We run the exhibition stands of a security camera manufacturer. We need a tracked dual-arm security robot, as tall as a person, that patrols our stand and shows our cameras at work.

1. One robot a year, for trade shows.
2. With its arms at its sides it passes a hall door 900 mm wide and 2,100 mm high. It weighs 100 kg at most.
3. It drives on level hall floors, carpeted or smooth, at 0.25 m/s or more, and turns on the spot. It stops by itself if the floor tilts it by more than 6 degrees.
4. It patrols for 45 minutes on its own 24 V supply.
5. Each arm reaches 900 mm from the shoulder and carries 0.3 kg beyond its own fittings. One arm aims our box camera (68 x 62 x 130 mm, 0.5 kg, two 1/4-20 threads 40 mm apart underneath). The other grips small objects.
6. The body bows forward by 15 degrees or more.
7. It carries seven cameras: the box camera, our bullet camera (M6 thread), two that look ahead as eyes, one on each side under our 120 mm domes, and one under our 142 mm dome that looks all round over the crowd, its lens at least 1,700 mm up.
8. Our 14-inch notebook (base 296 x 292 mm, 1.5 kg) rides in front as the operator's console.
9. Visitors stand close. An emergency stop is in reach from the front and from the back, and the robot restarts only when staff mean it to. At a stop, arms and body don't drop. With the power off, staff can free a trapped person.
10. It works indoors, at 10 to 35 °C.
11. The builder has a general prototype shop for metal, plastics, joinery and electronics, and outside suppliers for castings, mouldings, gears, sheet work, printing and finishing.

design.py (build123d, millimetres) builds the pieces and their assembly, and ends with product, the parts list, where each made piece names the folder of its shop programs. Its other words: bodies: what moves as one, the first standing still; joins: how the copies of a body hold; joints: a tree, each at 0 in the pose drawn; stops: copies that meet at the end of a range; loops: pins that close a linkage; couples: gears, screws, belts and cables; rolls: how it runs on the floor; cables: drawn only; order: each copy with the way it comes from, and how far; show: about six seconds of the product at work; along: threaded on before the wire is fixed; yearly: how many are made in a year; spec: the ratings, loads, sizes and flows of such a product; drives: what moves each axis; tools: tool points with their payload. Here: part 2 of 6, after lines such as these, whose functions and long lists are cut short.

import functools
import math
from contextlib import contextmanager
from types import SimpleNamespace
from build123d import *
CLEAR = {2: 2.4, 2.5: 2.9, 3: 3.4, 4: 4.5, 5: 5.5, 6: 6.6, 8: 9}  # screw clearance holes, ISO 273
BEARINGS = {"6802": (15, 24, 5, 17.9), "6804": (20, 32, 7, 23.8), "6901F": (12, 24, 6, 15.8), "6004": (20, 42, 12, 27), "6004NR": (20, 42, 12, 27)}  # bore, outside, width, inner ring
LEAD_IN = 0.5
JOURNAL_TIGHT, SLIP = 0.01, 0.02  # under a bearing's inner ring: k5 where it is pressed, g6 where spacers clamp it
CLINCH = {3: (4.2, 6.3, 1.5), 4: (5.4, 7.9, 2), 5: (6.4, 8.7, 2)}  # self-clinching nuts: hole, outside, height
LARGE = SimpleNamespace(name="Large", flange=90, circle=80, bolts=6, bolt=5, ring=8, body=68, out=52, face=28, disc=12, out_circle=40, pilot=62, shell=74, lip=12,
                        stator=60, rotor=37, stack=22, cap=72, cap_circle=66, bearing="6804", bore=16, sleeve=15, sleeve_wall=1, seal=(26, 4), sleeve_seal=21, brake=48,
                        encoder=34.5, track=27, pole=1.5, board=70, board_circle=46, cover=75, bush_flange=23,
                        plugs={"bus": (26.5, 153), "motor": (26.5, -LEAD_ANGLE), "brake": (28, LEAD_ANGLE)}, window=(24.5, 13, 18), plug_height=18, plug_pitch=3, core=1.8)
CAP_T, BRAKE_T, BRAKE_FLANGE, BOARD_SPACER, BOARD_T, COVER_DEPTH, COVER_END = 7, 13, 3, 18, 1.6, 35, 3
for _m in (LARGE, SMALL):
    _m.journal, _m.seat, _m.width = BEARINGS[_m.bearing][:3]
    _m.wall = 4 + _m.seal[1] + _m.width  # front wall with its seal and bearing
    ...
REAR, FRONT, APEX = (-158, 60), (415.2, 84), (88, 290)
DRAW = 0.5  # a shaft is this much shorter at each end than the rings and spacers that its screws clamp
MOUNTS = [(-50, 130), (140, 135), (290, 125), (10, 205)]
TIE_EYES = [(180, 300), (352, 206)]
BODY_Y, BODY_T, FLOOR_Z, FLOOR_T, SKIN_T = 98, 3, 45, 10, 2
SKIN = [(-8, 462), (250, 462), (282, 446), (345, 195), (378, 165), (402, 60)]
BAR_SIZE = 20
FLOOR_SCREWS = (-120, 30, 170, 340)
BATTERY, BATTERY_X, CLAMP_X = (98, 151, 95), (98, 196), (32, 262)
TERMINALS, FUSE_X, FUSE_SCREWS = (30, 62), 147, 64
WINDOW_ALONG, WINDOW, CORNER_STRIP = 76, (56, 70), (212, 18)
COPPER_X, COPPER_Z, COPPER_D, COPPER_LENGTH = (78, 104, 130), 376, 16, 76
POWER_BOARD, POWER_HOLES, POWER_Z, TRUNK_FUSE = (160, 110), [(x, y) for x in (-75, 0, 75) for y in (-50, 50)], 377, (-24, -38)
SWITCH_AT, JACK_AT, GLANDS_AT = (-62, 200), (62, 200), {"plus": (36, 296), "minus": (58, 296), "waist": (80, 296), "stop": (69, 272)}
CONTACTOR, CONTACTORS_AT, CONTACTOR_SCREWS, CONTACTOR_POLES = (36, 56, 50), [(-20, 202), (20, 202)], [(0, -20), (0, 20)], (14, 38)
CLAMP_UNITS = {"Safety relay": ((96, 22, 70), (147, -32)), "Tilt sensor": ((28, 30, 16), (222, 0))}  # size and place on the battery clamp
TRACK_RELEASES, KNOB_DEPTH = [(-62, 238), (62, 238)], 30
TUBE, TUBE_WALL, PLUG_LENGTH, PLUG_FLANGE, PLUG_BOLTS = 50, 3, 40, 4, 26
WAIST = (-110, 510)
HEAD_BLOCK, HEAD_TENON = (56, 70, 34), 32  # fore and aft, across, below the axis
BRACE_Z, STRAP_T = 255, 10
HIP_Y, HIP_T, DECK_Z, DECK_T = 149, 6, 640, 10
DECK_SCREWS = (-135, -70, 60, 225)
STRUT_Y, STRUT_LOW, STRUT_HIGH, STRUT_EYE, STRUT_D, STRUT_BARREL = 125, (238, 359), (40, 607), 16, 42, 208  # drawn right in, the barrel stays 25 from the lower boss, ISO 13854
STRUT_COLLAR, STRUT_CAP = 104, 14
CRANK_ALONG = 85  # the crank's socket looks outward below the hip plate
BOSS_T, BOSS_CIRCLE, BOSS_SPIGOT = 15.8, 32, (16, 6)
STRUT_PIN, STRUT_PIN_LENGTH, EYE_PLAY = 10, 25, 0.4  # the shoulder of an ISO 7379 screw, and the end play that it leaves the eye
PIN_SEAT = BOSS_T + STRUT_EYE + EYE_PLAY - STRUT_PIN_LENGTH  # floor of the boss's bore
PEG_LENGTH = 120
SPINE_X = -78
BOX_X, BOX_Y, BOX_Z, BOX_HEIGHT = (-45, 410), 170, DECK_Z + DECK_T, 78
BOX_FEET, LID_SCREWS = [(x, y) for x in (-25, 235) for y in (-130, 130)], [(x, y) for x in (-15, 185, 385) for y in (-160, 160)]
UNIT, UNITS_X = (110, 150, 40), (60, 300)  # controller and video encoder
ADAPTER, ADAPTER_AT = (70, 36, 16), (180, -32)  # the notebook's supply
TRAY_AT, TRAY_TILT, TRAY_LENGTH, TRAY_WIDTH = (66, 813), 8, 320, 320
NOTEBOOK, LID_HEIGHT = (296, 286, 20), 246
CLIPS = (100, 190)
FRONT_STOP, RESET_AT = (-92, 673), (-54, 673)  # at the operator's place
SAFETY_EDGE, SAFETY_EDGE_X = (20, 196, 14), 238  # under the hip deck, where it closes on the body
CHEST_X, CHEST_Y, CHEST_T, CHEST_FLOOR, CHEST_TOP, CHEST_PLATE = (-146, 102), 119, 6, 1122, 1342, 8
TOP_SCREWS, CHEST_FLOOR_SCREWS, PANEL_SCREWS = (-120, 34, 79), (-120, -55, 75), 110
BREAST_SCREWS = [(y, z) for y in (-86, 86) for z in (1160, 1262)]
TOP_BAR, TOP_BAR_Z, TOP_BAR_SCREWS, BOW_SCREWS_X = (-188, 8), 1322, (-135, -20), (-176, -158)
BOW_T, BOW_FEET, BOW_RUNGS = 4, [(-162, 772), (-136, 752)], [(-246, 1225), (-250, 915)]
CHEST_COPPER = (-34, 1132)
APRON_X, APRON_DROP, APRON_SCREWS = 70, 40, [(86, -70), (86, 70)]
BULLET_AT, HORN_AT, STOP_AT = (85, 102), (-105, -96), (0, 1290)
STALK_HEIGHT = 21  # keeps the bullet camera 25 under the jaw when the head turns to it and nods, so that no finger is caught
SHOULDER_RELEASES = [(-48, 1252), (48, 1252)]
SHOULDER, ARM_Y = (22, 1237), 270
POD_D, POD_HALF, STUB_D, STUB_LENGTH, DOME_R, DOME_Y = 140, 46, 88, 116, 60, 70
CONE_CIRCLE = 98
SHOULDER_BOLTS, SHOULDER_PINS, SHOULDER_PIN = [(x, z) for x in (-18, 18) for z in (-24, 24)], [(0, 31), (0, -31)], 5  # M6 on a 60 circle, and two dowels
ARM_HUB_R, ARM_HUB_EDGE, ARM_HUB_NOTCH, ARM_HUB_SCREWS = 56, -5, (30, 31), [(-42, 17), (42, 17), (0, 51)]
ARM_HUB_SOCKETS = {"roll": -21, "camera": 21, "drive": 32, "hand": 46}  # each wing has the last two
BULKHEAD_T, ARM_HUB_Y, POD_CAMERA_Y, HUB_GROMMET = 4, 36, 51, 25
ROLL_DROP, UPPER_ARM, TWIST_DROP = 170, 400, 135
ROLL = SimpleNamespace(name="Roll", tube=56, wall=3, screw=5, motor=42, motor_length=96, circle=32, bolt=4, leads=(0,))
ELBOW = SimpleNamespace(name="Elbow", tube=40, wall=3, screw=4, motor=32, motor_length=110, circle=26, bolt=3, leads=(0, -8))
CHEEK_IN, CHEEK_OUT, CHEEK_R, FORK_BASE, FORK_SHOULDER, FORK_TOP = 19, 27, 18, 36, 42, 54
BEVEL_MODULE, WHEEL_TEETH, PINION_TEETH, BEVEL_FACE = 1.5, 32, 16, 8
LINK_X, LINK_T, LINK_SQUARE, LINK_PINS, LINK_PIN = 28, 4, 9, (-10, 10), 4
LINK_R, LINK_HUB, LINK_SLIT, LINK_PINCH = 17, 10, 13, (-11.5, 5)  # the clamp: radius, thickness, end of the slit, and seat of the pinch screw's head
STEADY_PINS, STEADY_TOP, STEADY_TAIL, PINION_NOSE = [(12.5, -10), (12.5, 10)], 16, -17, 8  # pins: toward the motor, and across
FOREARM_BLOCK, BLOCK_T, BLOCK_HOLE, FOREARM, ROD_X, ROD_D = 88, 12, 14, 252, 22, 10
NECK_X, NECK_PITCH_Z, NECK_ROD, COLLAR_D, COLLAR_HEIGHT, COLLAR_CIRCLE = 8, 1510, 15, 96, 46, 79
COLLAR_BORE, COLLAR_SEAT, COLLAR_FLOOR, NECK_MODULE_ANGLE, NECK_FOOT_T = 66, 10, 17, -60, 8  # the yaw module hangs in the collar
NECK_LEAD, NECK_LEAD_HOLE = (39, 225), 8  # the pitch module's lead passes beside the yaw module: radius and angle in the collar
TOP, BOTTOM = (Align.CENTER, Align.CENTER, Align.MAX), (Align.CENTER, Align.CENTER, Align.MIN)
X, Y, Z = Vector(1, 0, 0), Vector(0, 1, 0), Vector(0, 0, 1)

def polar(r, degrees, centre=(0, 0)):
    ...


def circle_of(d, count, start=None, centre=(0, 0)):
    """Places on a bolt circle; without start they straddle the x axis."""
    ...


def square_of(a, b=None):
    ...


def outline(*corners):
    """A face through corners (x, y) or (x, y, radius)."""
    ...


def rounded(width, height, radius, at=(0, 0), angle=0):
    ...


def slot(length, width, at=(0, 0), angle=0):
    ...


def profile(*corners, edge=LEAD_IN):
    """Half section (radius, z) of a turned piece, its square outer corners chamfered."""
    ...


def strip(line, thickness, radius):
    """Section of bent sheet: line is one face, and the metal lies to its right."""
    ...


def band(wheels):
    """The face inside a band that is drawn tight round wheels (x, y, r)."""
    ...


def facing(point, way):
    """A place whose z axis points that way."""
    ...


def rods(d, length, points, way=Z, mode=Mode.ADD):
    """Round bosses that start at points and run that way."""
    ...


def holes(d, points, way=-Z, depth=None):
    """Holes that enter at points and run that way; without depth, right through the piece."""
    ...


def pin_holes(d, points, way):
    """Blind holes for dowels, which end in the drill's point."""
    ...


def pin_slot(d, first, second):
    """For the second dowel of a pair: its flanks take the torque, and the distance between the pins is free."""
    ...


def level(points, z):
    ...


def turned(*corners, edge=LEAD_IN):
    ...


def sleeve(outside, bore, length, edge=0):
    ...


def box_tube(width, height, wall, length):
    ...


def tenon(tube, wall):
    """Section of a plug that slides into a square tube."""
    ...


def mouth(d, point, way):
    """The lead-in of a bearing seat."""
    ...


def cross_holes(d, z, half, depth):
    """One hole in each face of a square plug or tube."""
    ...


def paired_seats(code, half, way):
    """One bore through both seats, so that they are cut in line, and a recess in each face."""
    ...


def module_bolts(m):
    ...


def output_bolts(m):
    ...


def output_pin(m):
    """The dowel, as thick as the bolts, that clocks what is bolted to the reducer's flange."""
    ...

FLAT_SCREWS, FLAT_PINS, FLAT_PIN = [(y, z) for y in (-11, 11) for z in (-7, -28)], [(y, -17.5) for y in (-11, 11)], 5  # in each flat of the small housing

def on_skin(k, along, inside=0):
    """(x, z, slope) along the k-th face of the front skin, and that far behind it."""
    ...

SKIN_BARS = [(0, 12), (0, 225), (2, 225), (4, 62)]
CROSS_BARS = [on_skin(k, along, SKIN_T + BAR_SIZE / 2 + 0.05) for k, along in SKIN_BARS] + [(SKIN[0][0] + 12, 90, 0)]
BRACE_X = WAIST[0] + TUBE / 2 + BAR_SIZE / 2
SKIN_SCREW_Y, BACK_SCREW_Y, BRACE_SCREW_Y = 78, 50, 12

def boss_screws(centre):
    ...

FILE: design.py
def copper_screws(x, z):
    return [(x, z + way * (COPPER_LENGTH / 2 - 14)) for way in (-1, 1)]


def make_body_side():
    with BuildPart() as piece:
        extrude(outline((-152, 38, 5), (402, 38, 5), *[(*p, 4) for p in SKIN[:0:-1]], (*SKIN[0], 3), (SKIN[0][0], 310, 20), (-60, 275, 10), (-98, 275, 10), (-152, 130, 20)), BODY_T)
        extrude(band([(*TIE_EYES[1], 13), (*polar(40, 215, TIE_EYES[1]), 24)]), BODY_T)
        holes(LARGE.cover + 8, [APEX])
        holes(CLEAR[8], MOUNTS)
        holes(CLEAR[6], [(x, FLOOR_Z + FLOOR_T / 2) for x in FLOOR_SCREWS] + [bar[:2] for bar in CROSS_BARS] + [(BRACE_X, BRACE_Z)])
        holes(6, TIE_EYES)
        holes(CLEAR[4], boss_screws(STRUT_LOW))
        holes(BOSS_SPIGOT[0] + 0.2, [STRUT_LOW])
        holes(CLEAR[3], [p for x in COPPER_X for p in copper_screws(x, COPPER_Z)])
    return piece.part


def make_floor_plate():
    with BuildPart() as piece:
        extrude(rounded(540, 2 * BODY_Y, 3, (120, 0)), FLOOR_T)
        holes(CLEAR[6], [(WAIST[0] + x, y) for x, y in square_of(PLUG_BOLTS)])
        holes(6, [(x, 0) for x in CLAMP_X])
        for x, width in ((-32, 84), (BATTERY_X[0], 74), (BATTERY_X[1], 74), (328, 92)):  # air comes in here
            extrude(rounded(width, 136, 12, (x, 0)), FLOOR_T, mode=Mode.SUBTRACT)
        for side in (-1, 1):
            holes(6, [(x, side * BODY_Y, FLOOR_T / 2) for x in FLOOR_SCREWS], -Y * side, 19)
    return piece.part


def square_bar(length, size, thread):
    with BuildPart() as piece:
        Box(size, size, length)
        for way in (Z, -Z):
            holes(thread, [way * length / 2], -way, 3 * thread + 1)
    return piece.part


def make_cross_bar():
    with BuildPart() as piece:
        add(square_bar(2 * BODY_Y, BAR_SIZE, 6))
        holes(4, [(0, BAR_SIZE / 2, way * SKIN_SCREW_Y) for way in (-1, 1)], -Y, BAR_SIZE)
        holes(4, [(-BAR_SIZE / 2, 0, way * BACK_SCREW_Y) for way in (-1, 1)], X, BAR_SIZE)
    return piece.part


def make_column_brace():
    with BuildPart() as piece:
        add(square_bar(2 * BODY_Y, BAR_SIZE, 6))
        holes(CLEAR[6], [(0, 0, way * BRACE_SCREW_Y) for way in (-1, 1)], X)
    return piece.part


def make_column_strap():
    """Bears on the column's side walls, and takes the brace's bolts"""
    with BuildPart() as piece:
        extrude(rounded(TUBE, BAR_SIZE, 3), STRAP_T)
        holes(6, [(way * BRACE_SCREW_Y, 0) for way in (-1, 1)])
    return piece.part


def skin_plane(k, along, inside=0):
    x, z, slope = on_skin(k, along, inside)
    return Pos(x, 0, z) * Rot(0, -slope, 0)


def make_body_skin():
    with BuildPart() as piece:
        extrude(Plane.XZ * strip(SKIN, SKIN_T, 2), BODY_Y - 0.3, both=True)
        for k, along in SKIN_BARS:
            face = Plane(skin_plane(k, along))
            holes(CLEAR[4], [face.origin + Y * way * SKIN_SCREW_Y for way in (-1, 1)], -face.z_dir, SKIN_T)
        extrude(skin_plane(2, WINDOW_ALONG) * rounded(*WINDOW, 3), -SKIN_T, mode=Mode.SUBTRACT)
        face = Plane(skin_plane(2, 158))
        holes(CLEAR[4], [face.origin + Y * way * 27 for way in (-1, 1)], -face.z_dir, SKIN_T)
    return piece.part


def make_corner_strip():
    """On each body side, along the front skin's steep face."""
    with BuildPart() as piece:
        extrude(rounded(*CORNER_STRIP, 2), SKIN_T)
    return piece.part


def make_body_window():
    with BuildPart() as piece:
        extrude(rounded(WINDOW[0] + 20, WINDOW[1] + 20, 4), 3)
    return piece.part


def make_back_panel():
    """Drawn in (y, height)"""
    with BuildPart() as piece:
        extrude(rounded(2 * BODY_Y - 0.6, 402, 2, (0, 258)), SKIN_T)
        holes(CLEAR[4], [(way * BACK_SCREW_Y, bar[1]) for way in (-1, 1) for bar in (CROSS_BARS[0], CROSS_BARS[-1])])
        holes(4.2, [(y, POWER_Z + z) for y, z in POWER_HOLES])
        holes(22.3, [SWITCH_AT])
        holes(12.3, [*GLANDS_AT.values(), *TRACK_RELEASES, JACK_AT])
        holes(CLEAR[4], [(y + u, z + v) for y, z in CONTACTORS_AT for u, v in CONTACTOR_SCREWS])
        for k in range(5):
            extrude(slot(110, 5, (0, 112 + 10 * k)), SKIN_T, mode=Mode.SUBTRACT)
    return piece.part


def make_power_board():
    with BuildPart() as piece:
        Box(*POWER_BOARD, BOARD_T, align=BOTTOM)
        holes(3.2, POWER_HOLES)
        holes(2.4, [TRUNK_FUSE])  # for the fuse holder's peg
    return piece.part


def make_battery():
    with BuildPart() as piece:
        Box(*BATTERY, align=BOTTOM)
        chamfer(piece.edges().filter_by(Axis.Z), 3)
        with Locations(*[(way * TERMINALS[0], TERMINALS[1], BATTERY[2]) for way in (-1, 1)]):
            Box(10, 10, 6, align=BOTTOM)  # M5 terminals
    return piece.part


def make_battery_fuse():
    with BuildPart() as piece:
        extrude(rounded(50, 22, 3), 24)
        extrude(rounded(FUSE_SCREWS + 12, 14, 3), 2)
        holes(CLEAR[4], circle_of(FUSE_SCREWS, 2, 0))
    return piece.part


def make_battery_frame():
    with BuildPart() as piece:
        extrude(rounded(CLAMP_X[1] - CLAMP_X[0] + 20, BATTERY[1] + 22, 6, (sum(CLAMP_X) / 2, 0)), 4)
        extrude(rounded(BATTERY_X[1] - BATTERY_X[0] + BATTERY[0] + 0.6, BATTERY[1] + 0.6, 2, (sum(BATTERY_X) / 2, 0)), 4, mode=Mode.SUBTRACT)
        holes(CLEAR[6], [(x, 0) for x in CLAMP_X])
    return piece.part


def lug_screws(name):
    return circle_of(CLAMP_UNITS[name][0][0] + 12, 2, 0)


def make_battery_clamp():
    (length, width, _), (x, y) = CLAMP_UNITS["Safety relay"]
    with BuildPart() as piece:
        extrude(rounded(CLAMP_X[1] - CLAMP_X[0] + 20, 36, 6, (sum(CLAMP_X) / 2, 0)), 6)
        extrude(rounded(length + 26, width / 2 - y, 6, (x, (y - width / 2) / 2)), 6)
        holes(CLEAR[6], [(x, 0) for x in CLAMP_X])
        holes(4, [(FUSE_X + x, y) for x, y in circle_of(FUSE_SCREWS, 2, 0)] + [Vector(place) + Vector(p) for name, (_, place) in CLAMP_UNITS.items() for p in lug_screws(name)])
    return piece.part


def lugged_unit(name):
    size = CLAMP_UNITS[name][0]
    with BuildPart() as piece:
        Box(*size, align=BOTTOM)
        extrude(rounded(size[0] + 24, 14, 3), 2)
        holes(CLEAR[4], lug_screws(name))
    return piece.part


def make_contactor():
    """Stands on the back panel, its two poles upward."""
    with BuildPart() as piece:
        extrude(rounded(*CONTACTOR[:2], 4), CONTACTOR[2])
        rods(12, 6, [(0, CONTACTOR[1] / 2, z) for z in CONTACTOR_POLES], Y)
        holes(4, CONTACTOR_SCREWS, Z, 10)
    return piece.part


def panel_unit(thread, depth, *front):
    """A switch, socket or gland that a ring nut holds in a panel: its face on z = 0."""
    return turned((0, -depth), (thread / 2 - 1, -depth), (thread / 2 - 1, -12), (thread / 2, -12), (thread / 2, 0), *front, (0, front[-1][1]), edge=0)


def make_main_switch():
    with BuildPart() as piece:
        add(panel_unit(22, 36, (16, 0), (16, 8), (14, 10)))
        Box(8, 30, 24, align=BOTTOM)
    return piece.part


def make_stop_button():
    return panel_unit(22, 40, (15, 0), (15, 8), (9, 8), (9, 16), (20, 18), (20, 24), (12, 29))


def make_reset_switch():
    """Staff keep its key."""
    with BuildPart() as piece:
        add(panel_unit(12, 24, (9, 0), (9, 3), (6, 3), (6, 5)))
        extrude(Plane.XY.offset(5) * slot(7, 2), -5, mode=Mode.SUBTRACT)
    return piece.part


def make_release_knob():
    return panel_unit(12, KNOB_DEPTH, (8, 0), (8, 4), (3, 4), (3, 10), (11, 13), (11, 18), (7, 21))


def make_charging_socket():
    with BuildPart() as piece:
        add(panel_unit(12, 20, (9, 0), (9, 3), (6, 3), (6, 10)))
        holes(9, [(0, 0, 10)], depth=8)
    return piece.part


def make_cable_gland():
    with BuildPart() as piece:
        add(panel_unit(12, 13, (8.5, 0), (8.5, 16), (6, 22)))
        holes(7.5, [(0, 0)])
    return piece.part


def make_copper_pipe():
    """An ornament: nothing flows in it."""
    with BuildPart() as piece:
        Cylinder(COPPER_D / 2, COPPER_LENGTH)
        holes(COPPER_D - 6, [(0, 0)])
        holes(3, [(0, -COPPER_D / 2, z) for _, z in copper_screws(0, 0)], Y, 5)
    return piece.part


# ---------------------------------------------------------------- column, waist and spine

PLUG_SCREW = 24  # from the plug's foot
COLUMN_FOOT = FLOOR_Z + FLOOR_T
COLUMN_LENGTH = WAIST[1] - HEAD_BLOCK[2] - COLUMN_FOOT - PLUG_FLANGE
SPINE_LENGTH = CHEST_FLOOR - BOX_Z - 2 * PLUG_FLANGE
SHROUD_Y, SHROUD_Z, SHROUD_SCREWS = 62, (736, 1112), (790, 1040)
SHROUD_PLATE, SHROUD_PLATE_AT, SHROUD_PLATE_SCREWS = (36, 72, 3), (-53, 789), [(-58, 798), (-62, 767), (-46, 763)]


def make_tube_plug():
    with BuildPart() as piece:
        extrude(rounded(TUBE, TUBE, 4), PLUG_FLANGE)
        extrude(tenon(TUBE, TUBE_WALL), PLUG_LENGTH)
        chamfer(piece.faces().sort_by(Axis.Z)[-1].edges(), LEAD_IN)
        holes(6, square_of(PLUG_BOLTS), Z, 20)
        holes(6, [(0, 0, PLUG_SCREW)], Y)
    return piece.part


def upright_tube(length):
    with BuildPart() as piece:
        add(box_tube(TUBE, TUBE, TUBE_WALL, length))
        holes(CLEAR[6], [(0, 0, z) for z in (PLUG_SCREW - PLUG_FLANGE, length - PLUG_SCREW + PLUG_FLANGE)], Y)
    return piece.part


def make_column():
    with BuildPart() as piece:
        add(upright_tube(COLUMN_LENGTH))
        holes(CLEAR[6], [(0, way * BRACE_SCREW_Y, BRACE_Z - COLUMN_FOOT - PLUG_FLANGE) for way in (-1, 1)], X)
    return piece.part


def make_spine():
    with BuildPart() as piece:
        add(upright_tube(SPINE_LENGTH))
        holes(3, [(-TUBE / 2, 0, z - BOX_Z - PLUG_FLANGE) for z in SHROUD_SCREWS], X, TUBE_WALL)
    return piece.part


def column_head_side(low):
    half = HEAD_BLOCK[0] / 2
    return outline((-half, -low), (half, -low), (half, half, 12), (-half, half, 12))


def make_column_head():
    """Bearing block of the waist; z runs along the shaft, and the tenon that enters the column points to -y."""
    _, across, low = HEAD_BLOCK
    with BuildPart() as piece:
        extrude(column_head_side(low), across / 2, both=True)
        extrude(Plane.XZ.offset(low) * tenon(TUBE, TUBE_WALL), HEAD_TENON)
        chamfer(piece.faces().sort_by(Axis.Y)[0].edges(), LEAD_IN)
        paired_seats("6004NR", across / 2, Z)
        holes(6, [(0, PLUG_FLANGE - PLUG_SCREW - low)])
    return piece.part


WAIST_JOURNAL, WAIST_SHOULDER = BEARINGS["6004NR"][0] - SLIP, HIP_Y - DRAW


def make_waist_shaft():
    r, step, end = WAIST_JOURNAL / 2, WAIST_SHOULDER, HIP_Y + HIP_T - 1
    with BuildPart() as piece:
        revolve(profile((0, -end), (7.99, -end), (7.99, -step), (r, -step), (r, step), (7.99, step), (7.99, end), (0, end)), Axis.Z)
        for way in (Z, -Z):
            holes(8, [way * end], -way, 24)
    return piece.part


def make_waist_spacer():
    return sleeve(25, 21, HIP_Y - HEAD_BLOCK[1] / 2)


def make_middle_spacer():
    """Between the waist's inner rings, so that the pegs' clamping force passes the balls by"""
    return sleeve(25, 20.2, HEAD_BLOCK[1] - 2 * BEARINGS["6004NR"][2], LEAD_IN)


def make_peg():
    """The long brass peg on each end of the waist shaft."""
    with BuildPart() as piece:
        revolve(profile((0, 0), (17, 0), (17, 8), (16, 8), (16, 92), (14.5, 92), (14.5, 108), (11, 112), (6, 112), (6, PEG_LENGTH), (0, PEG_LENGTH)), Axis.Z)
        holes(8, [(0, 0)], Z, 24)
        holes(5, [(0, 0, 80)], X)  # for a tommy bar
    return piece.part


def make_hip_plate():
    top = DECK_Z + DECK_T
    with BuildPart() as piece:
        extrude(outline((-182, 432, 6), (-76, 456, 6), (15, 480, 8), (15, 562, 20), (70, 584, 20), (250, 620, 6), (250, top, 3), (-50, top, 3), (-50, 705, 20), (-112, 792, 8), (-178, 792, 8)), HIP_T)
        holes(16, [WAIST])
        holes(CLEAR[5], [(x, DECK_Z + DECK_T / 2) for x in DECK_SCREWS])
        holes(CLEAR[4], boss_screws(STRUT_HIGH))
        holes(BOSS_SPIGOT[0] + 0.2, [STRUT_HIGH])
        holes(6, BOW_FEET)
        holes(CLEAR[8], [(-168, 503), (-168, 467), (-104, 477)])
    return piece.part


TRUNK_HOLE, BOX_HOLES, LARGE_GROMMET, SMALL_GROMMET = (-22, -60), [(100, -103), (100, 103), (180, -100)], 26, 18  # the cables' ways into the waist box


def make_hip_deck():
    with BuildPart() as piece:
        extrude(rounded(400, 2 * HIP_Y, 3, (50, 0)), DECK_T)
        for width, height, at in ((205, 230, (115, 0)), (85, 78, (-92, 86)), (85, 78, (-92, -86))):
            extrude(rounded(width, height, 15, at), DECK_T, mode=Mode.SUBTRACT)
        holes(CLEAR[6], [(SPINE_X + x, y) for x, y in square_of(PLUG_BOLTS)])
        holes(LARGE_GROMMET + 6, [TRUNK_HOLE])
        holes(5, BOX_FEET)
        for side in (-1, 1):
            holes(5, [(x, side * HIP_Y, DECK_T / 2) for x in DECK_SCREWS], -Y * side, 15)
    return piece.part


def make_safety_edge():
    deep, length, high = SAFETY_EDGE
    with BuildPart() as piece:
        extrude(Plane.XZ * outline((-deep / 2, 0), (deep / 2, 0), (deep / 2, -high, 8), (-deep / 2, -high, 8)), length / 2, both=True)
    return piece.part


def make_strut_boss():
    """The screw's shoulder stands in an H7 bore, which takes the strut's moment, and is tightened on that bore's flat floor."""
    bore, spigot, back = STRUT_PIN / 2, BOSS_SPIGOT[0] / 2, -BOSS_SPIGOT[1]
    with BuildPart() as piece:
        revolve(profile((0, back), (spigot, back), (spigot, 0), (22, 0), (22, BOSS_T - 4), (18, BOSS_T), (bore, BOSS_T), (bore, PIN_SEAT), (0, PIN_SEAT)), Axis.Z)
        holes(8, [(0, 0)])
        mouth(8, (0, 0, back), Z)
        holes(4, boss_screws((0, 0)), Z, 13)
    return piece.part


def make_shoulder_screw():
    """ISO 7379, with an M8 end."""
    r, head = STRUT_PIN / 2 - SLIP, STRUT_PIN_LENGTH
    with BuildPart() as piece:
        revolve(profile((0, -13), (4, -13), (4, 0), (r, 0), (r, head), (8, head), (8, head + 7), (0, head + 7), edge=0.3), Axis.Z)
        with BuildSketch(Plane.XY.offset(head + 7)):
            RegularPolygon(2.5, 6, major_radius=False)
        extrude(amount=-4, mode=Mode.SUBTRACT)
    return piece.part


def strut_eye(reach):
    with BuildPart() as piece:
        Cylinder(13, STRUT_EYE, rotation=(90, 0, 0))
        rods(15, reach, [(0, 0, 0)])
        holes(STRUT_PIN + SLIP, [(0, 0, 0)], Y)
    return piece.part


def make_strut_barrel():
    r, cap = STRUT_D / 2, STRUT_BARREL - STRUT_CAP
    with BuildPart() as piece:
        add(strut_eye(30))
        revolve(profile((0, 27), (r + 1, 27), (r + 1, STRUT_COLLAR), (r, STRUT_COLLAR), (r, cap), (r + 1, cap), (r + 1, STRUT_BARREL - 3), (r - 2, STRUT_BARREL),
                        (8.03, STRUT_BARREL), (8.03, 100), (0, 100)), Axis.Z)
        with BuildSketch(Plane((0, r + 1, CRANK_ALONG), z_dir=-Y)):
            RegularPolygon(2.5, 6, major_radius=False)
        extrude(amount=8, mode=Mode.SUBTRACT)
    return piece.part


def make_strut_rod():
    with BuildPart() as piece:
        add(strut_eye(24))
        rods(16, 138, [(0, 0, 14)])
    return piece.part


def unit_screws(x):
    return [(x, way * (UNIT[1] / 2 + 8)) for way in (-1, 1)]


ADAPTER_SCREWS = [(0, way * (ADAPTER[1] / 2 + 8)) for way in (-1, 1)]
BOX_NUTS = [p for x in UNITS_X for p in unit_screws(x)] + [(ADAPTER_AT[0] + x, ADAPTER_AT[1] + y) for x, y in ADAPTER_SCREWS]


def make_notebook_adapter():
    with BuildPart() as piece:
        Box(*ADAPTER, align=BOTTOM)
        Box(16, ADAPTER[1] + 30, 2, align=BOTTOM)
        holes(CLEAR[4], ADAPTER_SCREWS)
    return piece.part


def make_waist_box():
    top, lip = BOX_HEIGHT, BOX_Y - 18
    with BuildPart() as piece:
        extrude(Plane.YZ.offset(BOX_X[0] + 4) * strip([(lip, top), (BOX_Y, top), (BOX_Y, 0), (-BOX_Y, 0), (-BOX_Y, top), (-lip, top)], SKIN_T, 2), BOX_X[1] - BOX_X[0] - 8)
        holes(CLEAR[5], BOX_FEET, Z, SKIN_T)
        holes(LARGE_GROMMET, [TRUNK_HOLE], Z, SKIN_T)
        holes(SMALL_GROMMET, BOX_HOLES, Z, SKIN_T)
        holes(CLINCH[4][0], BOX_NUTS, Z, SKIN_T)
        holes(CLINCH[3][0], level(LID_SCREWS, top), depth=SKIN_T)
        for k in range(6):
            extrude(Plane.XZ * slot(90, 4, (285, 18 + 8.5 * k)), BOX_Y, both=True, mode=Mode.SUBTRACT)
        holes(7, [(362, 0, 48)], Y)
    return piece.part


TRAY_FOOT, TRAY_SCREW_Y, TRAY_LIP_Z = 38, 120, BOX_Z + 56
LID_HOLES = [(-22, 0), (-22, 44), (-22, -44)]  # cables to the spine


def make_box_lid():
    top = BOX_HEIGHT + SKIN_T
    with BuildPart() as piece:
        extrude(Plane.XZ * strip([(BOX_X[0], 1), (BOX_X[0], top), (BOX_X[1], top), (BOX_X[1], 1)], SKIN_T, 2), BOX_Y, both=True)
        holes(CLEAR[3], level(LID_SCREWS, top), depth=SKIN_T)
        holes(SMALL_GROMMET, level(LID_HOLES, top), depth=SKIN_T)
        holes(CLINCH[4][0], [(TRAY_FOOT, way * TRAY_SCREW_Y, top) for way in (-1, 1)], depth=SKIN_T)
        holes(CLINCH[4][0], [(BOX_X[1], way * TRAY_SCREW_Y, TRAY_LIP_Z - BOX_Z) for way in (-1, 1)], -X, SKIN_T)
        for d, (y, z) in ((22.3, FRONT_STOP), (12.3, RESET_AT)):
            holes(d, [(BOX_X[1], y, z - BOX_Z)], -X, SKIN_T)
    return piece.part


def make_equipment_case():
    with BuildPart() as piece:
        Box(*UNIT, align=BOTTOM)
        Box(UNIT[0] - 20, UNIT[1] + 32, 2, align=BOTTOM)
        holes(CLEAR[4], unit_screws(0))
        for k in range(-2, 3):  # sockets
            holes(12, [(-UNIT[0] / 2, 26 * k, 22)], X, 8)
    return piece.part


TRAY = Pos(TRAY_AT[0], 0, TRAY_AT[1]) * Rot(0, TRAY_TILT, 0)  # its top face
CLIP_Y = NOTEBOOK[1] / 2 + 10


def make_tray():
    lid, front = BOX_Z + BOX_HEIGHT + 2 * SKIN_T, BOX_X[1] + SKIN_T
    line = [(TRAY_FOOT - 12, lid), (TRAY_AT[0], lid), TRAY_AT, polar(TRAY_LENGTH, -TRAY_TILT, TRAY_AT), (front, lid + 2), (front, TRAY_LIP_Z - 12)]
    with BuildPart() as piece:
        extrude(Plane.XZ * strip(line, SKIN_T, 2), TRAY_WIDTH / 2, both=True)
        holes(CLEAR[4], [(TRAY_FOOT, way * TRAY_SCREW_Y, lid) for way in (-1, 1)], depth=SKIN_T)
        holes(CLEAR[4], [(front, way * TRAY_SCREW_Y, TRAY_LIP_Z) for way in (-1, 1)], -X, SKIN_T)
        holes(CLINCH[4][0], [(TRAY * Pos(x, way * CLIP_Y)).position for x in CLIPS for way in (-1, 1)], -Plane(TRAY).z_dir, SKIN_T)
    return piece.part


def make_notebook_clip():
    """A toe clamp: it stands on its heel, so that the screw presses the toe onto the notebook's rim."""
    with BuildPart() as piece:
        extrude(Plane.YZ * outline((4, 0.8), (4, 0), (7, 0), (7, 10, 2), (-10, 10), (-10, 6), (-6.6, 6), (-6.6, 0.8)), 14, both=True)
        holes(CLEAR[4], [(0, 0)])
    return piece.part


HINGE = (22, 0, NOTEBOOK[2] + 6)


def make_notebook_base():
    deep, wide, high = NOTEBOOK
    with BuildPart() as piece:
        extrude(rounded(deep, wide + 6, 8, (14 + deep / 2, 0)), 6)
        extrude(rounded(deep, wide - 1, 8, (14 + deep / 2, 0)), high)
        extrude(Plane.XY.offset(high) * rounded(122, wide - 26, 3, (112, 0)), -3, mode=Mode.SUBTRACT)
        with Locations((112, 0, high - 3)):
            with GridLocations(19.5, 19.5, 6, 13):
                Box(17, 17, 2.6, align=BOTTOM)
        revolve(Pos(232, 0, 0) * profile((24, high), (28, high), (28, high - 1.5), (24, high - 1.5), edge=0), Axis((232, 0, 0), Z), mode=Mode.SUBTRACT)
        for way in (-1, 1):
            with Locations((HINGE[0], way * 110, high)):
                Box(10, 24, 6, align=BOTTOM)
            rods(10, 24, [Vector(HINGE) + Y * (way * 110 - 12)], Y)
        holes(4.1, [HINGE], Y)
    return piece.part


def make_notebook_lid():
    """Stands on its hinge line, the screen toward +x."""
    wide = NOTEBOOK[1]
    with BuildPart() as piece:
        extrude(Plane.YZ * rounded(wide, LID_HEIGHT - 6, 6, (0, LID_HEIGHT / 2 + 3)), 5, both=True)
        rods(10, 195, [(0, -97.5, 0)], Y)
        Box(8, 195, 8, align=BOTTOM)
        rods(4, 244, [(0, -122, 0)], Y)
        for way in (-1, 1):  # latch hooks
            extrude(Plane.YZ * rounded(26, 14, 2, (way * (wide / 2 - 24), LID_HEIGHT)), 3, both=True)
        extrude(Plane.YZ.offset(5) * rounded(wide - 22, LID_HEIGHT - 26, 1, (0, LID_HEIGHT / 2 + 2)), -2, mode=Mode.SUBTRACT)
    return piece.part


def make_notebook_screen():
    with BuildPart() as piece:
        extrude(Plane.YZ.offset(3) * rounded(NOTEBOOK[1] - 25, LID_HEIGHT - 29, 1, (0, LID_HEIGHT / 2 + 2)), 1.5)
    return piece.part


def make_spine_shroud():
    back, half = SPINE_X - TUBE / 2 - 1.5, SHROUD_Y
    with BuildPart() as piece:
        extrude(Plane.XY.offset(SHROUD_Z[0]) * strip([(8, -half), (back, -half), (back, half), (8, half)], 1.5, 1.5), SHROUD_Z[1] - SHROUD_Z[0])
        holes(CLEAR[3], [(back, 0, z) for z in SHROUD_SCREWS], X, 1.5)
        holes(34, [(-74, 0, 976)], Y)
        holes(CLINCH[3][0], [(x, 0, z) for x, z in SHROUD_PLATE_SCREWS], -Y, 2 * half)
    return piece.part


def make_shroud_plate():
    """On the shroud's right side."""
    wide, high, thick = SHROUD_PLATE
    with BuildPart() as piece:
        extrude(rounded(wide, high, 2, SHROUD_PLATE_AT), thick)
        holes(CLEAR[3], SHROUD_PLATE_SCREWS)
    return piece.part


# ---------------------------------------------------------------- chest

CHEST_ROOF = CHEST_TOP + CHEST_PLATE
CHEST_CABLES, BULLET_CABLE = (-25, 0), (BULLET_AT[0] - 50, BULLET_AT[1])
NECK_LEAD_AT = polar(NECK_LEAD[0], NECK_LEAD[1] + NECK_MODULE_ANGLE, (NECK_X, 0))
FLOOR_GROMMET, TOP_GROMMET, CORE_GROMMET = 30, 10, 22
HORN_SCREWS = [(HORN_AT[0] + way * 22, HORN_AT[1]) for way in (-1, 1)]


def make_chest_side():
    with BuildPart() as piece:
        extrude(outline((-150, 1360, 4), (106, 1360, 4), (106, 1116, 6), (29, 1058, 6), (-20, 1062, 6), (-20, 1084, 6), (-60, 1084, 8), (-80, 1114, 8), (-150, 1114, 6)), CHEST_T)
        holes(LARGE.body + 0.3, [SHOULDER])
        holes(CLEAR[5], [Vector(SHOULDER) + Vector(p) for p in module_bolts(LARGE)])
        holes(3, [Vector(SHOULDER) + Vector(p) for p in circle_of(CONE_CIRCLE, 4)])
        holes(CLEAR[4], [(x, CHEST_TOP + CHEST_PLATE / 2) for x in TOP_SCREWS] + [(x, CHEST_FLOOR + CHEST_PLATE / 2) for x in CHEST_FLOOR_SCREWS])
        holes(CLEAR[3], copper_screws(*CHEST_COPPER))
        holes(6, [(x, TOP_BAR_Z) for x in TOP_BAR_SCREWS])
    return piece.part


def chest_plate(side_screws):
    with BuildPart() as piece:
        extrude(rounded(CHEST_X[1] - CHEST_X[0], 2 * CHEST_Y, 2, (sum(CHEST_X) / 2, 0)), CHEST_PLATE)
        for side in (-1, 1):
            holes(4, [(x, side * CHEST_Y, CHEST_PLATE / 2) for x in side_screws], -Y * side, 14)
            for x, way in zip(CHEST_X, (X, -X)):
                holes(3, [(x, side * PANEL_SCREWS, CHEST_PLATE / 2)], way, 11)
    return piece.part


def make_chest_floor():
    with BuildPart() as piece:
        add(chest_plate(CHEST_FLOOR_SCREWS))
        holes(CLEAR[6], [(SPINE_X + x, y) for x, y in square_of(PLUG_BOLTS)])
        holes(FLOOR_GROMMET, [CHEST_CABLES])
        holes(4, HUB_SCREWS)
        holes(3, APRON_SCREWS)
        for side in (-1, 1):  # vents
            extrude(rounded(190, 46, 12, (-22, side * 72)), CHEST_PLATE, mode=Mode.SUBTRACT)
    return piece.part


def make_chest_apron():
    """Hangs under the chest's floor, and hides the top of the spine."""
    with BuildPart() as piece:
        extrude(Plane.XZ * strip([(APRON_X, -APRON_DROP), (APRON_X, 0), (CHEST_X[1] - 6, 0)], 1.5, 1.5), CHEST_Y - 1, both=True)
        holes(CLEAR[3], APRON_SCREWS, depth=1.5)
        holes(9, [(APRON_X, way * 18, 10 - APRON_DROP) for way in (-1, 1)], X, 1.5)
    return piece.part


HUB_AT, SIDE_SOCKETS, SUPPLY_TERMINALS = (50, 0), (-14, 14), (-24, -13)

HUB_SCREWS = [(HUB_AT[0], way * 38) for way in (-1, 1)]


def make_junction_box():
    with BuildPart() as piece:
        Box(60, 64, 34, align=BOTTOM)
        Box(30, 88, 2, align=BOTTOM)
        holes(CLEAR[4], [(0, y) for _, y in HUB_SCREWS])
        holes(11, [(x, y, 34) for x in (-18, 0, 18) for y in (-22.5, -7.5, 7.5, 22.5)], depth=8)
        for side in (-1, 1):
            holes(8, [(x, side * 32, 18) for x in SIDE_SOCKETS], -Y * side, 8)
        holes(12, [(-30, 0, 20)], X, 8)
        holes(9, [(-30, y, 20) for y in SUPPLY_TERMINALS], X, 8)
    return piece.part


def make_chest_top():
    with BuildPart() as piece:
        add(chest_plate(TOP_SCREWS))
        holes(COLLAR_BORE, [(NECK_X, 0)])
        holes(NECK_LEAD_HOLE, [NECK_LEAD_AT])
        holes(CLEAR[3], HORN_SCREWS)
        holes(4, [(NECK_X + x, y) for x, y in circle_of(COLLAR_CIRCLE, 4, NECK_MODULE_ANGLE)])
        holes(CLEAR[6], [BULLET_AT])
        holes(TOP_GROMMET, [BULLET_CABLE])
    return piece.part


def panel_screws():
    return [(way * PANEL_SCREWS, z + CHEST_PLATE / 2) for way in (-1, 1) for z in (CHEST_FLOOR, CHEST_TOP)]


def chest_panel():
    with BuildPart() as piece:
        extrude(rounded(2 * CHEST_Y - 1, 234, 2, (0, 1236)), SKIN_T)
        holes(CLEAR[3], panel_screws())
    return piece.part


def make_chest_front_panel():
    with BuildPart() as piece:
        add(chest_panel())
        holes(CLEAR[3], BREAST_SCREWS)
        extrude(rounded(140, 120, 10, (0, 1211)), SKIN_T, mode=Mode.SUBTRACT)
    return piece.part


def make_chest_back_panel():
    """With a stop button, the shoulder brakes' release knobs and vents"""
    with BuildPart() as piece:
        add(chest_panel())
        holes(22.3, [STOP_AT])
        holes(12.3, SHOULDER_RELEASES)
        for k in range(7):
            extrude(slot(140, 5, (0, 1165 + 11 * k)), SKIN_T, mode=Mode.SUBTRACT)
    return piece.part


BREAST_BACK, BREAST_Y, BREAST_LEDGE, BREAST_BLEND = CHEST_X[1] + SKIN_T, 102, 1281, 7
BREAST_ROWS = [(1122, 130, 140), (1150, 144, 156), (1205, 152, 165), (BREAST_LEDGE, 148, 161)]  # height, x at the sides, x in the middle
VISOR = Pos(152, 0, BREAST_LEDGE + 2) * Rot(0, 58, 0)  # its lower edge; it rises along -x
EMBLEM = Plane.YZ.offset(158)


def breast_section(z, side, middle, wall=0):
    back, half = BREAST_BACK - wall, BREAST_Y - wall
    with BuildSketch(Plane.XY.offset(z)) as sketch:
        with BuildLine():
            Polyline((side - wall, half), (back, half), (back, -half), (side - wall, -half))
            ThreePointArc((side - wall, -half), (middle - wall, 0), (side - wall, half))
        make_face()
        fillet(sketch.vertices().group_by(Axis.X)[-1], BREAST_BLEND - wall)
    return sketch.sketch


def shield(grow=0.0):
    w = 15 + grow
    with BuildSketch() as sketch:
        with BuildLine():
            Polyline((-w, 1250), (-w, 1274 + grow), (w, 1274 + grow), (w, 1250))
            ThreePointArc((w, 1250), (w - 3, 1222), (3 + grow, 1198 - grow))
            Line((3 + grow, 1198 - grow), (-3 - grow, 1198 - grow))
            ThreePointArc((-3 - grow, 1198 - grow), (3 - w, 1222), (-w, 1250))
        make_face()
    return sketch.sketch


def make_breast():
    with BuildPart() as piece:
        loft([breast_section(*row) for row in BREAST_ROWS])
        loft([breast_section(min(max(z, 1125), BREAST_LEDGE - 3), side, middle, 3.5) for z, side, middle in BREAST_ROWS], mode=Mode.SUBTRACT)
        rods(10, 24, [(BREAST_BACK, y, z) for y, z in BREAST_SCREWS], X)
        for y, z in BREAST_SCREWS:
            with Locations((BREAST_BACK + 12, y + math.copysign(8, y), z)):
                Box(24, 12, 3)
        for side in (-1, 1):  # cheeks beside the visor
            cheek = outline((BREAST_BACK, BREAST_LEDGE - 1), (141, BREAST_LEDGE - 1), (160, BREAST_LEDGE + 10, 3), (146, 1357, 3), (BREAST_BACK, 1357))
            extrude(Plane.XZ.offset(side * (BREAST_Y - 2.5)) * cheek, 2.5, both=True)
        extrude(VISOR * rounded(80, 2 * BREAST_Y - 8, 1, (-39, 0)), -3)
        add(Pos(BREAST_BACK + 4.5, 0, 1347) * turned((0, 0), (1.5, 0), (1.5, 9), (3.5, 9), (3.5, 15), (0, 15), edge=1))  # the knob above the visor
        extrude(Plane.YZ.offset(155) * rounded(12, 5, 1.5, (-68, 1267)), 4)  # a tab on the right
        extrude(Plane.YZ.offset(154) * shield(3), 6)
        extrude(EMBLEM * shield(0.3), 12, mode=Mode.SUBTRACT)
        holes(2.3, [(BREAST_BACK, y, z) for y, z in BREAST_SCREWS], X, 12)
    return piece.part


def make_visor():
    with BuildPart() as piece:
        extrude(rounded(76, 2 * BREAST_Y - 12, 2, (-41, 0)), 3)
    return piece.part


def make_breast_inlay():
    with BuildPart() as piece:
        extrude(shield(), 5)
    return piece.part


def make_top_bar():
    with BuildPart() as piece:
        add(box_tube(40, HIP_Y + HIP_T - CHEST_Y - CHEST_T, 3, TOP_BAR[1] - TOP_BAR[0]))
        holes(CLEAR[6], [(0, -15, x - TOP_BAR[0]) for x in TOP_BAR_SCREWS], Y, 3)
        holes(12, [(0, 15, x - TOP_BAR[0]) for x in TOP_BAR_SCREWS], -Y, 3)
        holes(CLEAR[5], [(0, 15, x - TOP_BAR[0]) for x in BOW_SCREWS_X], -Y, 3)
    return piece.part


def make_nut_plate():
    """Inside the top bar, for the bow's screws"""
    with BuildPart() as piece:
        extrude(rounded(34, 28, 3, (sum(BOW_SCREWS_X) / 2, 0)), 6)
        holes(5, [(x, 0) for x in BOW_SCREWS_X])
    return piece.part


def make_back_bow():
    with BuildPart() as piece:
        extrude(outline((-146, 1342, 5), (-190, 1342, 40), (-292, 1278, 110), (-324, 1130, 300), (-322, 985, 130), (-172, 742, 15), (-120, 734, 8), (-116, 770, 10),
                        (-222, 1000, 120), (-218, 1205, 110), (-146, 1300, 10)), BOW_T)
        for at, angle in (((-266, 1180), -6), ((-271, 1145), -2), ((-272, 1110), 0), ((-273, 1075), 0), ((-273, 1040), 2), ((-268, 1006), 12), ((-256, 973), 22), ((-240, 944), 28), ((-216, 890), 28), ((-199, 858), 28)):
            extrude(rounded(18, 14, 3, at, angle), BOW_T, mode=Mode.SUBTRACT)
        holes(CLEAR[5], [(x, TOP_BAR_Z) for x in BOW_SCREWS_X])
        holes(CLEAR[6], BOW_FEET + BOW_RUNGS)
    return piece.part


def make_bow_rung():
    half = HIP_Y + HIP_T
    with BuildPart() as piece:
        Cylinder(8, 2 * half)
        for way in (Z, -Z):
            holes(6, [way * half], -way, 18)
    return piece.part


def make_horn():
    """The knobbed ornament that lies on top of the chest, at the rear."""
    with BuildPart() as piece:
        lie = Pos(-62, 0, 28) * Rot(0, 99, 0)
        add(lie * turned((0, -14), (12, -13), (21, -7), (24, 2), (22, 10), (18, 13), (9, 125), (0, 128), edge=0))
        extrude(rounded(64, 16, 6), 16)
        Box(400, 100, 40, align=TOP, mode=Mode.SUBTRACT)
        holes(2.3, [(x - HORN_AT[0], 0) for x, _ in HORN_SCREWS], Z, 11)
    return piece.part


def make_camera_stalk():
    with BuildPart() as piece:
        revolve(profile((0, 0), (16, 0), (16, 14), (11, STALK_HEIGHT - 6), (6, STALK_HEIGHT), (0, STALK_HEIGHT)), Axis.Z)
        holes(6, [(0, 0)])  # one thread for the screw below and the camera above
    return piece.part


BULLET_AIM = Pos(0, 0, 52) * Rot(0, 78, 0)


def make_bullet_camera():
    with BuildPart() as piece:
        rods(6, 10, [(0, 0, -10)])
        rods(11, 20, [(0, 0, 0)])
        with Locations((0, 0, 11)):
            Sphere(8)
        rods(22, 22, [(0, 0, 18)])
        add(BULLET_AIM * turned((0, -66), (15, -66), (19, -50), (21, -10), (21, 0), (20.4, 1), (21, 2), (20, 62), (15, 62), (14, 56), (0, 56), edge=0))
        for way in (Y, -Y):  # vents
            extrude(BULLET_AIM * (Plane(way * 18 - Z * 37, Z, way) * slot(16, 3)), 5, mode=Mode.SUBTRACT)
    return piece.part


# ---------------------------------------------------------------- shoulder: the pod's y points outward, its stub to -z

SHOULDER_FACE = CHEST_Y - LARGE.ring + LARGE.face
SHOULDER_LENGTH = ARM_Y - ROLL.tube / 2 - SHOULDER_FACE
POD_CORE = (FORK_SHOULDER - ROLL_DROP, 38)
BULKHEAD_SCREWS, POD_CAMERA_SCREWS = [(0, 26), (0, -45)], circle_of(64, 3, 30)
RING_SCREWS = (30, 150, 270)


def make_shoulder_shaft():
    pilot, end = (LARGE.sleeve + 0.1) / 2, SHOULDER_LENGTH
    with BuildPart() as piece:
        revolve(profile((pilot, 0), (28.5, 0), (28.5, end - 17), (37, end - 17), (37, end), (25, end), (25, 8), (pilot, 8)), Axis.Z)
        holes(CLEAR[5], output_bolts(LARGE), Z, 8)
        holes(LARGE.bolt, output_pin(LARGE), Z, 8)
        holes(6, level(SHOULDER_BOLTS, end), depth=14)
        pin_holes(SHOULDER_PIN, level(SHOULDER_PINS, end), -Z)
    return piece.part


def make_shoulder_cone():
    length = ARM_Y - POD_HALF - 2 - CHEST_Y - CHEST_T
    with BuildPart() as piece:
        with BuildSketch(Plane.XZ):
            with BuildLine():
                outer = ThreePointArc((57, 0), (59, 45), (68, length))
                inner = ThreePointArc((54, 3), (56, 45), (65, length))
                Polyline(outer @ 0, (45.5, 0), (45.5, 3), inner @ 0)
                Line(outer @ 1, inner @ 1)
            make_face()
        revolve(axis=Axis.Z)
        extrude(Plane.YZ * rounded(52, 76, 10, (0, 44)), 80, both=True, mode=Mode.SUBTRACT)
        for angle in (-42, -138):  # one under each window
            holes(5, [(0, 0, 40)], Vector(polar(1, angle)), 80)
        holes(CLEAR[3], circle_of(CONE_CIRCLE, 4), Z, 3)
    return piece.part


def ring_screws(r, z):
    return [(Vector(*polar(r, angle), z), Vector(polar(1, angle))) for angle in RING_SCREWS]


POD_AXIS = Rot(-90, 0, 0)  # z along the pod


def make_pod():
    r, wall, face = POD_D / 2, 3, ROLL.tube / 2
    with BuildPart() as piece:
        add(POD_AXIS * turned((0, -POD_HALF), (r - 2, -POD_HALF), (r, 4 - POD_HALF), (r, 34), (r - 1, 35), (r - 1, 36), (r, 37), (r, POD_HALF), (0, POD_HALF), edge=0))
        rods(STUB_D, STUB_LENGTH, [(0, 0, 0)], -Z)
        holes(POD_D - 2 * wall, [(0, face, 0)], -Y, POD_D)
        holes(POD_D - 2 * wall, [(0, face + BULKHEAD_T, 0)], Y, POD_D)
        holes(STUB_D - 2 * wall, [(0, 0, -58)], -Z, STUB_LENGTH)
        extrude(Plane.XY.offset(-45) * rounded(80, 38, 11), -20, mode=Mode.SUBTRACT)  # the cables' ways into the stub
        holes(11.5, [(x, face, z) for x, z in SHOULDER_BOLTS], Y, BULKHEAD_T)
        holes(HUB_GROMMET + 6, [(0, face, 0)], Y, BULKHEAD_T)
        holes(CLEAR[3], [(x, face, z) for x, z in BULKHEAD_SCREWS], Y, BULKHEAD_T)
        for way in (-1, 1):  # and from there to the hub
            extrude(Plane.XZ.offset(-face) * rounded(26, 36, 8, (way * 40, -26)), -BULKHEAD_T, mode=Mode.SUBTRACT)
        for d, points, top in ((7, ARM_HUB_SCREWS, ARM_HUB_Y), (8, POD_CAMERA_SCREWS, POD_CAMERA_Y)):
            rods(d, top - face, [(x, face, z) for x, z in points], Y)
            holes(2.3, [(x, top, z) for x, z in points], -Y, 9)
        for point, way in ring_screws(r, POD_HALF - 4.5):
            place = Plane(POD_AXIS * facing(point, way))
            holes(2.6, [place.origin], -place.z_dir, wall + 1)
    return piece.part


def dome_ring(outside, dome, high, inside):
    """Bezel with a spigot that enters a shell of that inside radius; the dome is glued on its ledge."""
    with BuildPart() as piece:
        revolve(profile((dome - 3, -9), (inside - 0.3, -9), (inside - 0.3, 0), (outside, 0), (outside - 1, high / 2), (dome + 3, high), (dome + 0.1, high), (dome + 0.1, 3), (dome - 3, 3), edge=0), Axis.Z)
        for point, way in ring_screws(inside, -4.5):
            holes(1.7, [point], -way, 12)
    return piece.part


def dome(r, skirt):
    with BuildPart() as piece:
        with BuildSketch(Plane.XZ):
            with BuildLine():
                for radius in (r, r - 2):
                    CenterArc((0, 0), radius, 0, 90)
                Polyline((r, 0), (r, -skirt), (r - 2, -skirt), (r - 2, 0))
                Line((0, r), (0, r - 2))
            make_face()
        revolve(axis=Axis.Z)
    return piece.part


def make_pod_ring():
    return dome_ring(POD_D / 2, DOME_R, 18, POD_D / 2 - 3)


def make_pod_camera():
    with BuildPart() as piece:
        Cylinder(38, 3, align=BOTTOM)
        Cylinder(24, 30, align=BOTTOM)
        with Locations((0, 0, 38)):
            Sphere(26)
        rods(20, 34, [(0, 0, 38)], Vector(0.5, 0, 0.87))
        holes(CLEAR[3], POD_CAMERA_SCREWS)
    return piece.part


def make_pod_core():
    low, high = POD_CORE
    half = ROLL.tube / 2
    with BuildPart() as piece:
        add(Pos(0, 0, low) * box_tube(ROLL.tube, ROLL.tube, ROLL.wall, high - low))
        holes(CORE_GROMMET, [(0, -half, 0)], Y, ROLL.wall)
        holes(HUB_GROMMET, [(0, half, 0)], -Y, ROLL.wall)
        holes(CLEAR[6], [(x, -half, z) for x, z in SHOULDER_BOLTS], Y, ROLL.wall)
        holes(11.5, [(x, half, z) for x, z in SHOULDER_BOLTS], -Y, ROLL.wall)
        holes(3, [(x, half, z) for x, z in BULKHEAD_SCREWS], -Y, ROLL.wall)
        holes(SHOULDER_PIN, [(x, -half, z) for x, z in SHOULDER_PINS[:1]], Y, ROLL.wall)
        extrude(Plane.XZ.offset(half) * pin_slot(SHOULDER_PIN, *SHOULDER_PINS), -ROLL.wall, mode=Mode.SUBTRACT)
        cross_holes(CLEAR[ROLL.screw], low + 6, half, ROLL.wall)
    return piece.part


def arm_hub_outline():
    """The trunk's plug lies in the notch, and two of the camera's posts pass through."""
    wide, top = ARM_HUB_NOTCH
    with BuildSketch() as sketch:
        Circle(ARM_HUB_R)
        for width, edge in ((2 * ARM_HUB_R + 2, ARM_HUB_EDGE), (wide, top)):
            with Locations((0, edge)):
                Rectangle(width, 2 * ARM_HUB_R, align=(Align.CENTER, Align.MAX), mode=Mode.SUBTRACT)
        fillet(sketch.vertices().filter_by(lambda corner: round(corner.Y, 3) in (ARM_HUB_EDGE, top)), 1)
        with Locations(*POD_CAMERA_SCREWS[:2]):
            Circle(4.5, mode=Mode.SUBTRACT)
    return sketch.sketch


def make_arm_hub():
    with BuildPart() as piece:
        extrude(arm_hub_outline(), BOARD_T)
        holes(3.2, ARM_HUB_SCREWS)
        holes(3, circle_of(10.7, 2, 0, (0, ARM_HUB_NOTCH[1] + 4.7)))  # for the sockets' pegs
        for x in (-ARM_HUB_SOCKETS["roll"], ARM_HUB_SOCKETS["drive"], -ARM_HUB_SOCKETS["drive"]):
            holes(1.6, circle_of(5, 2, 0, (x, ARM_HUB_EDGE + 3.3)))
    return piece.part


# ---------------------------------------------------------------- knuckles: the hinge along x, the gearmotor along +z

def fork_side(k, top):
    with BuildSketch() as sketch:
        Circle(CHEEK_R)
        add(outline((-CHEEK_R, 0), (CHEEK_R, 0), (k.tube / 2, FORK_BASE), (k.tube / 2, top), (-k.tube / 2, top), (-k.tube / 2, FORK_BASE)))
    return sketch.sketch


def fork(k):
    with BuildPart() as piece:
        extrude(Plane.YZ * fork_side(k, FORK_SHOULDER), CHEEK_OUT, both=True)
        extrude(Plane.XY.offset(FORK_SHOULDER) * tenon(k.tube, k.wall), FORK_TOP - FORK_SHOULDER)
        chamfer(piece.faces().sort_by(Axis.Z)[-1].edges(), LEAD_IN)
        with Locations((0, 0, FORK_BASE)):
            Box(2 * CHEEK_IN, 100, 100, align=TOP, mode=Mode.SUBTRACT)
        paired_seats("6901F", CHEEK_OUT, X)
        holes(3, [(CHEEK_OUT, y, z) for z, y in STEADY_PINS], -X, CHEEK_OUT - CHEEK_IN)
        holes(20, [(0, 0, FORK_TOP)], depth=FORK_TOP - FORK_BASE)
        holes(CLEAR[k.bolt], level(circle_of(k.circle, 4), FORK_TOP), depth=FORK_TOP - FORK_BASE)
        cross_holes(k.screw, FORK_SHOULDER + 6, k.tube / 2, k.tube / 2 - 5)
    return piece.part


def make_roll_fork():
    return fork(ROLL)


def make_elbow_fork():
    return fork(ELBOW)


def gearmotor(k):
    r = k.motor / 2
    with BuildPart() as piece:
        revolve(profile((5.03, -2), (9.99, -2), (9.99, 0), (r, 0), (r, 50), (r - 1, 50), (r - 1, k.motor_length - 22), (r, k.motor_length - 22), (r, k.motor_length), (0, k.motor_length),
                        (0, 16), (7.05, 16), (7.05, 9.9), (5.03, 9.9), edge=0.3), Axis.Z)
        holes(k.bolt, circle_of(k.circle, 4), Z, 9)
        holes(7, [(x, 0, k.motor_length) for x in k.leads], depth=6)  # where its leads are moulded on
    return piece.part


def make_gearmotor_shaft():
    with BuildPart() as piece:
        revolve(profile((0, -30), (5, -30), (5, 10), (7, 10), (7, 15.9), (0, 15.9), edge=0.3), Axis.Z)
        with Locations((0, 6, -20)):
            Box(12, 4, 22, mode=Mode.SUBTRACT)
        with Locations((5, 0, -21)):
            Box(2.4, 3, 16)  # parallel key, DIN 6885 3 x 3 x 16
    return piece.part


def bevel_tooth(teeth, mate):
    """One straight bevel tooth, the cone's apex at the origin: an involute on the back cone that shrinks toward the apex."""
    r, high, m = BEVEL_MODULE * teeth / 2, BEVEL_MODULE * mate / 2, BEVEL_MODULE
    cone, angle = math.hypot(r, high), math.radians(20)
    virtual = r * cone / high
    involute = lambda a: math.tan(a) - a
    half = lambda h: (virtual + h) * ((math.pi * m / 4 - 0.07) / virtual + involute(angle) - involute(math.acos(min(1, virtual * math.cos(angle) / (virtual + h)))))
    flank = [(h * m, half(h * m)) for h in (-1.6, -0.5, 0.25, 0.95)]
    corners = [Vector(r + h * high / cone, way * w, high - h * r / cone) for way, points in ((1, flank), (-1, flank[::-1])) for h, w in points]
    return Solid.make_loft([Wire.make_polygon([c * f for c in corners]) for f in (1, 1 - BEVEL_FACE / cone)], ruled=True)


def bevel_root(teeth, mate):
    """Toe and heel of the root cone."""
    r, high = BEVEL_MODULE * teeth / 2, BEVEL_MODULE * mate / 2
    cone = math.hypot(r, high)
    heel = Vector(r - 1.25 * BEVEL_MODULE * high / cone, high + 1.25 * BEVEL_MODULE * r / cone)
    return [tuple(heel * f)[:2] for f in (0.97 - BEVEL_FACE / cone, 1.02)]


WHEEL_HUB, WHEEL_PIN, PINION_SCREW = 20, 3, 31


def make_bevel_wheel():
    toe, heel = bevel_root(WHEEL_TEETH, PINION_TEETH)
    with BuildPart() as piece:
        revolve(profile((7, -2), (WHEEL_HUB / 2, -2), (WHEEL_HUB / 2, toe[1]), toe, heel, (21.5, 18), (7, 18), edge=0), Axis.Z)
        with PolarLocations(0, WHEEL_TEETH, 180 / WHEEL_TEETH):
            add(bevel_tooth(WHEEL_TEETH, PINION_TEETH))
        holes(4, [(0, 0, WHEEL_PIN)], Y)
    return piece.part


def make_bevel_pinion():
    """Keyed on the motor's shaft, and seated on its end against the teeth's thrust. Its nose runs in the steady."""
    toe, heel = bevel_root(PINION_TEETH, WHEEL_TEETH)
    nose, tip = PINION_NOSE / 2 - 0.02, WHEEL_HUB / 2 + 0.5
    with BuildPart() as piece:
        revolve(profile((0, tip), (nose - 0.3, tip), (nose, tip + 0.3), (nose, toe[1]), toe, heel, (9, 27), (9, 42), (5.01, 42), (5.01, 24), (0, 24), edge=0), Axis.Z)
        with Locations((5, 0, 42)):
            Box(2.8, 3.02, 17.5, align=TOP, mode=Mode.SUBTRACT)
        with PolarLocations(0, PINION_TEETH):
            add(bevel_tooth(PINION_TEETH, WHEEL_TEETH))
        holes(4, [(0, 9, PINION_SCREW)], -Y, 6)
    return piece.part


STEADY_BACK, STEADY_STEP, STEADY_FRONT = 0.2 - CHEEK_IN, -4.5, 6.5
GUARD_R, GUARD_WALL, GUARD_LEGS, GUARD_SCREW, GUARD_SEAT = 28.7, 3, 32, -11.5, 3


def steady_body():
    return band([(STEADY_TAIL + 2.5, way * 4, 2.5) for way in (1, -1)] + [(*pin, STEADY_TOP - pin[0]) for pin in STEADY_PINS])


def steady_tongue():
    low = WHEEL_HUB / 2 + 0.5
    return rounded(STEADY_TOP - low, 19, 1, ((STEADY_TOP + low) / 2, 0))


def make_pinion_steady():
    """Rides on the knuckle's shaft, is pinned to the cheek, and takes four fifths of the tooth force off the motor's shaft;
    z runs along the knuckle's shaft, x toward the motor"""
    with BuildPart() as piece:
        extrude(Plane.XY.offset(STEADY_BACK) * steady_body(), STEADY_STEP - STEADY_BACK)
        extrude(Plane.XY.offset(STEADY_STEP) * steady_tongue(), STEADY_FRONT - STEADY_STEP)
        holes(14, [(0, 0)])
        holes(PINION_NOSE, [(0, 0, 0)], X)
        holes(3, level(STEADY_PINS, STEADY_BACK), Z, 10)
        holes(4, [(STEADY_TAIL, 0, GUARD_SCREW)], X, 9)
    return piece.part


def make_gear_guard():
    """Keeps fingers out of the bevel pair and its grease in. It is screwed to the steady's tail, and a lip keeps it square"""
    half, inside = CHEEK_IN - 0.3, GUARD_R - GUARD_WALL
    with BuildPart() as piece:
        with BuildSketch():
            for r, mode in ((GUARD_R, Mode.ADD), (inside, Mode.SUBTRACT)):
                Circle(r, mode=mode)
                Rectangle(GUARD_LEGS, 2 * r, align=(Align.MIN, Align.CENTER), mode=mode)
        extrude(amount=half, both=True)
        for end, low in ((STEADY_TAIL, -half), (STEADY_TAIL + 5, STEADY_STEP + 0.2)):
            extrude(Plane.XY.offset(low) * outline((-inside, -6.5), (end, -6.5), (end, 6.5), (-inside, 6.5)), STEADY_STEP + 2.2 - low)
        holes(CLEAR[4], [(STEADY_TAIL, 0, GUARD_SCREW)], -X, GUARD_SEAT)
        holes(8.5, [(STEADY_TAIL - GUARD_SEAT, 0, GUARD_SCREW)], -X, GUARD_R)
    return piece.part


SQUARE_START, SHAFT_END = LINK_X - 0.2, LINK_X + LINK_HUB - 0.2  # both short, so that each end screw clamps link, shim and inner ring


def drive_square(play=0):
    """It stands on a corner, so that the clamp closes on all four flats."""
    return outline(*circle_of((LINK_SQUARE - play) * math.sqrt(2), 4, 0))


def make_knuckle_shaft():
    r, step, end = (BEARINGS["6901F"][0] - SLIP) / 2, CHEEK_OUT - BEARINGS["6901F"][2], SHAFT_END
    with BuildPart() as piece:
        revolve(profile((0, -end), (r, -end), (r, -step), (6.98, -step), (6.98, step), (r, step), (r, end), (0, end), edge=0.3), Axis.Z)
        with BuildSketch(Plane.XY.offset(SQUARE_START), Plane.XY.offset(-end)):
            Circle(r + 1)
            add(drive_square(SLIP), mode=Mode.SUBTRACT)
        extrude(amount=end - SQUARE_START, mode=Mode.SUBTRACT)
        for way in (Z, -Z):
            holes(4, [way * end], -way, 13)
        holes(4, [(0, 0, WHEEL_PIN)], Y)
    return piece.part


ELBOW_BOLT = FOREARM_BLOCK + BLOCK_T / 2
LINKS = {"Roll link": (TWIST_DROP, 72), "Elbow link": (ELBOW_BOLT + 7, 52)}  # length, and that of its window
LINK_DOWELS = {"Roll link": (FLAT_PIN, *[(TWIST_DROP + z, y) for y, z in FLAT_PINS]), "Elbow link": (LINK_PIN, *[(ELBOW_BOLT, y) for y in LINK_PINS])}  # size, hole and slot


def link_blank(name):
    length, window = LINKS[name]
    with BuildSketch() as sketch:
        Circle(LINK_R)
        add(rounded(LINK_R, 24, 1, (-LINK_R / 2, 0)))  # the clamp's lugs
        add(outline((0, -14), (length, -17, 4), (length, 17, 4), (0, 14)))
        add(slot(window, 12, (window / 2 + 24, 0)), mode=Mode.SUBTRACT)
    return sketch.sketch
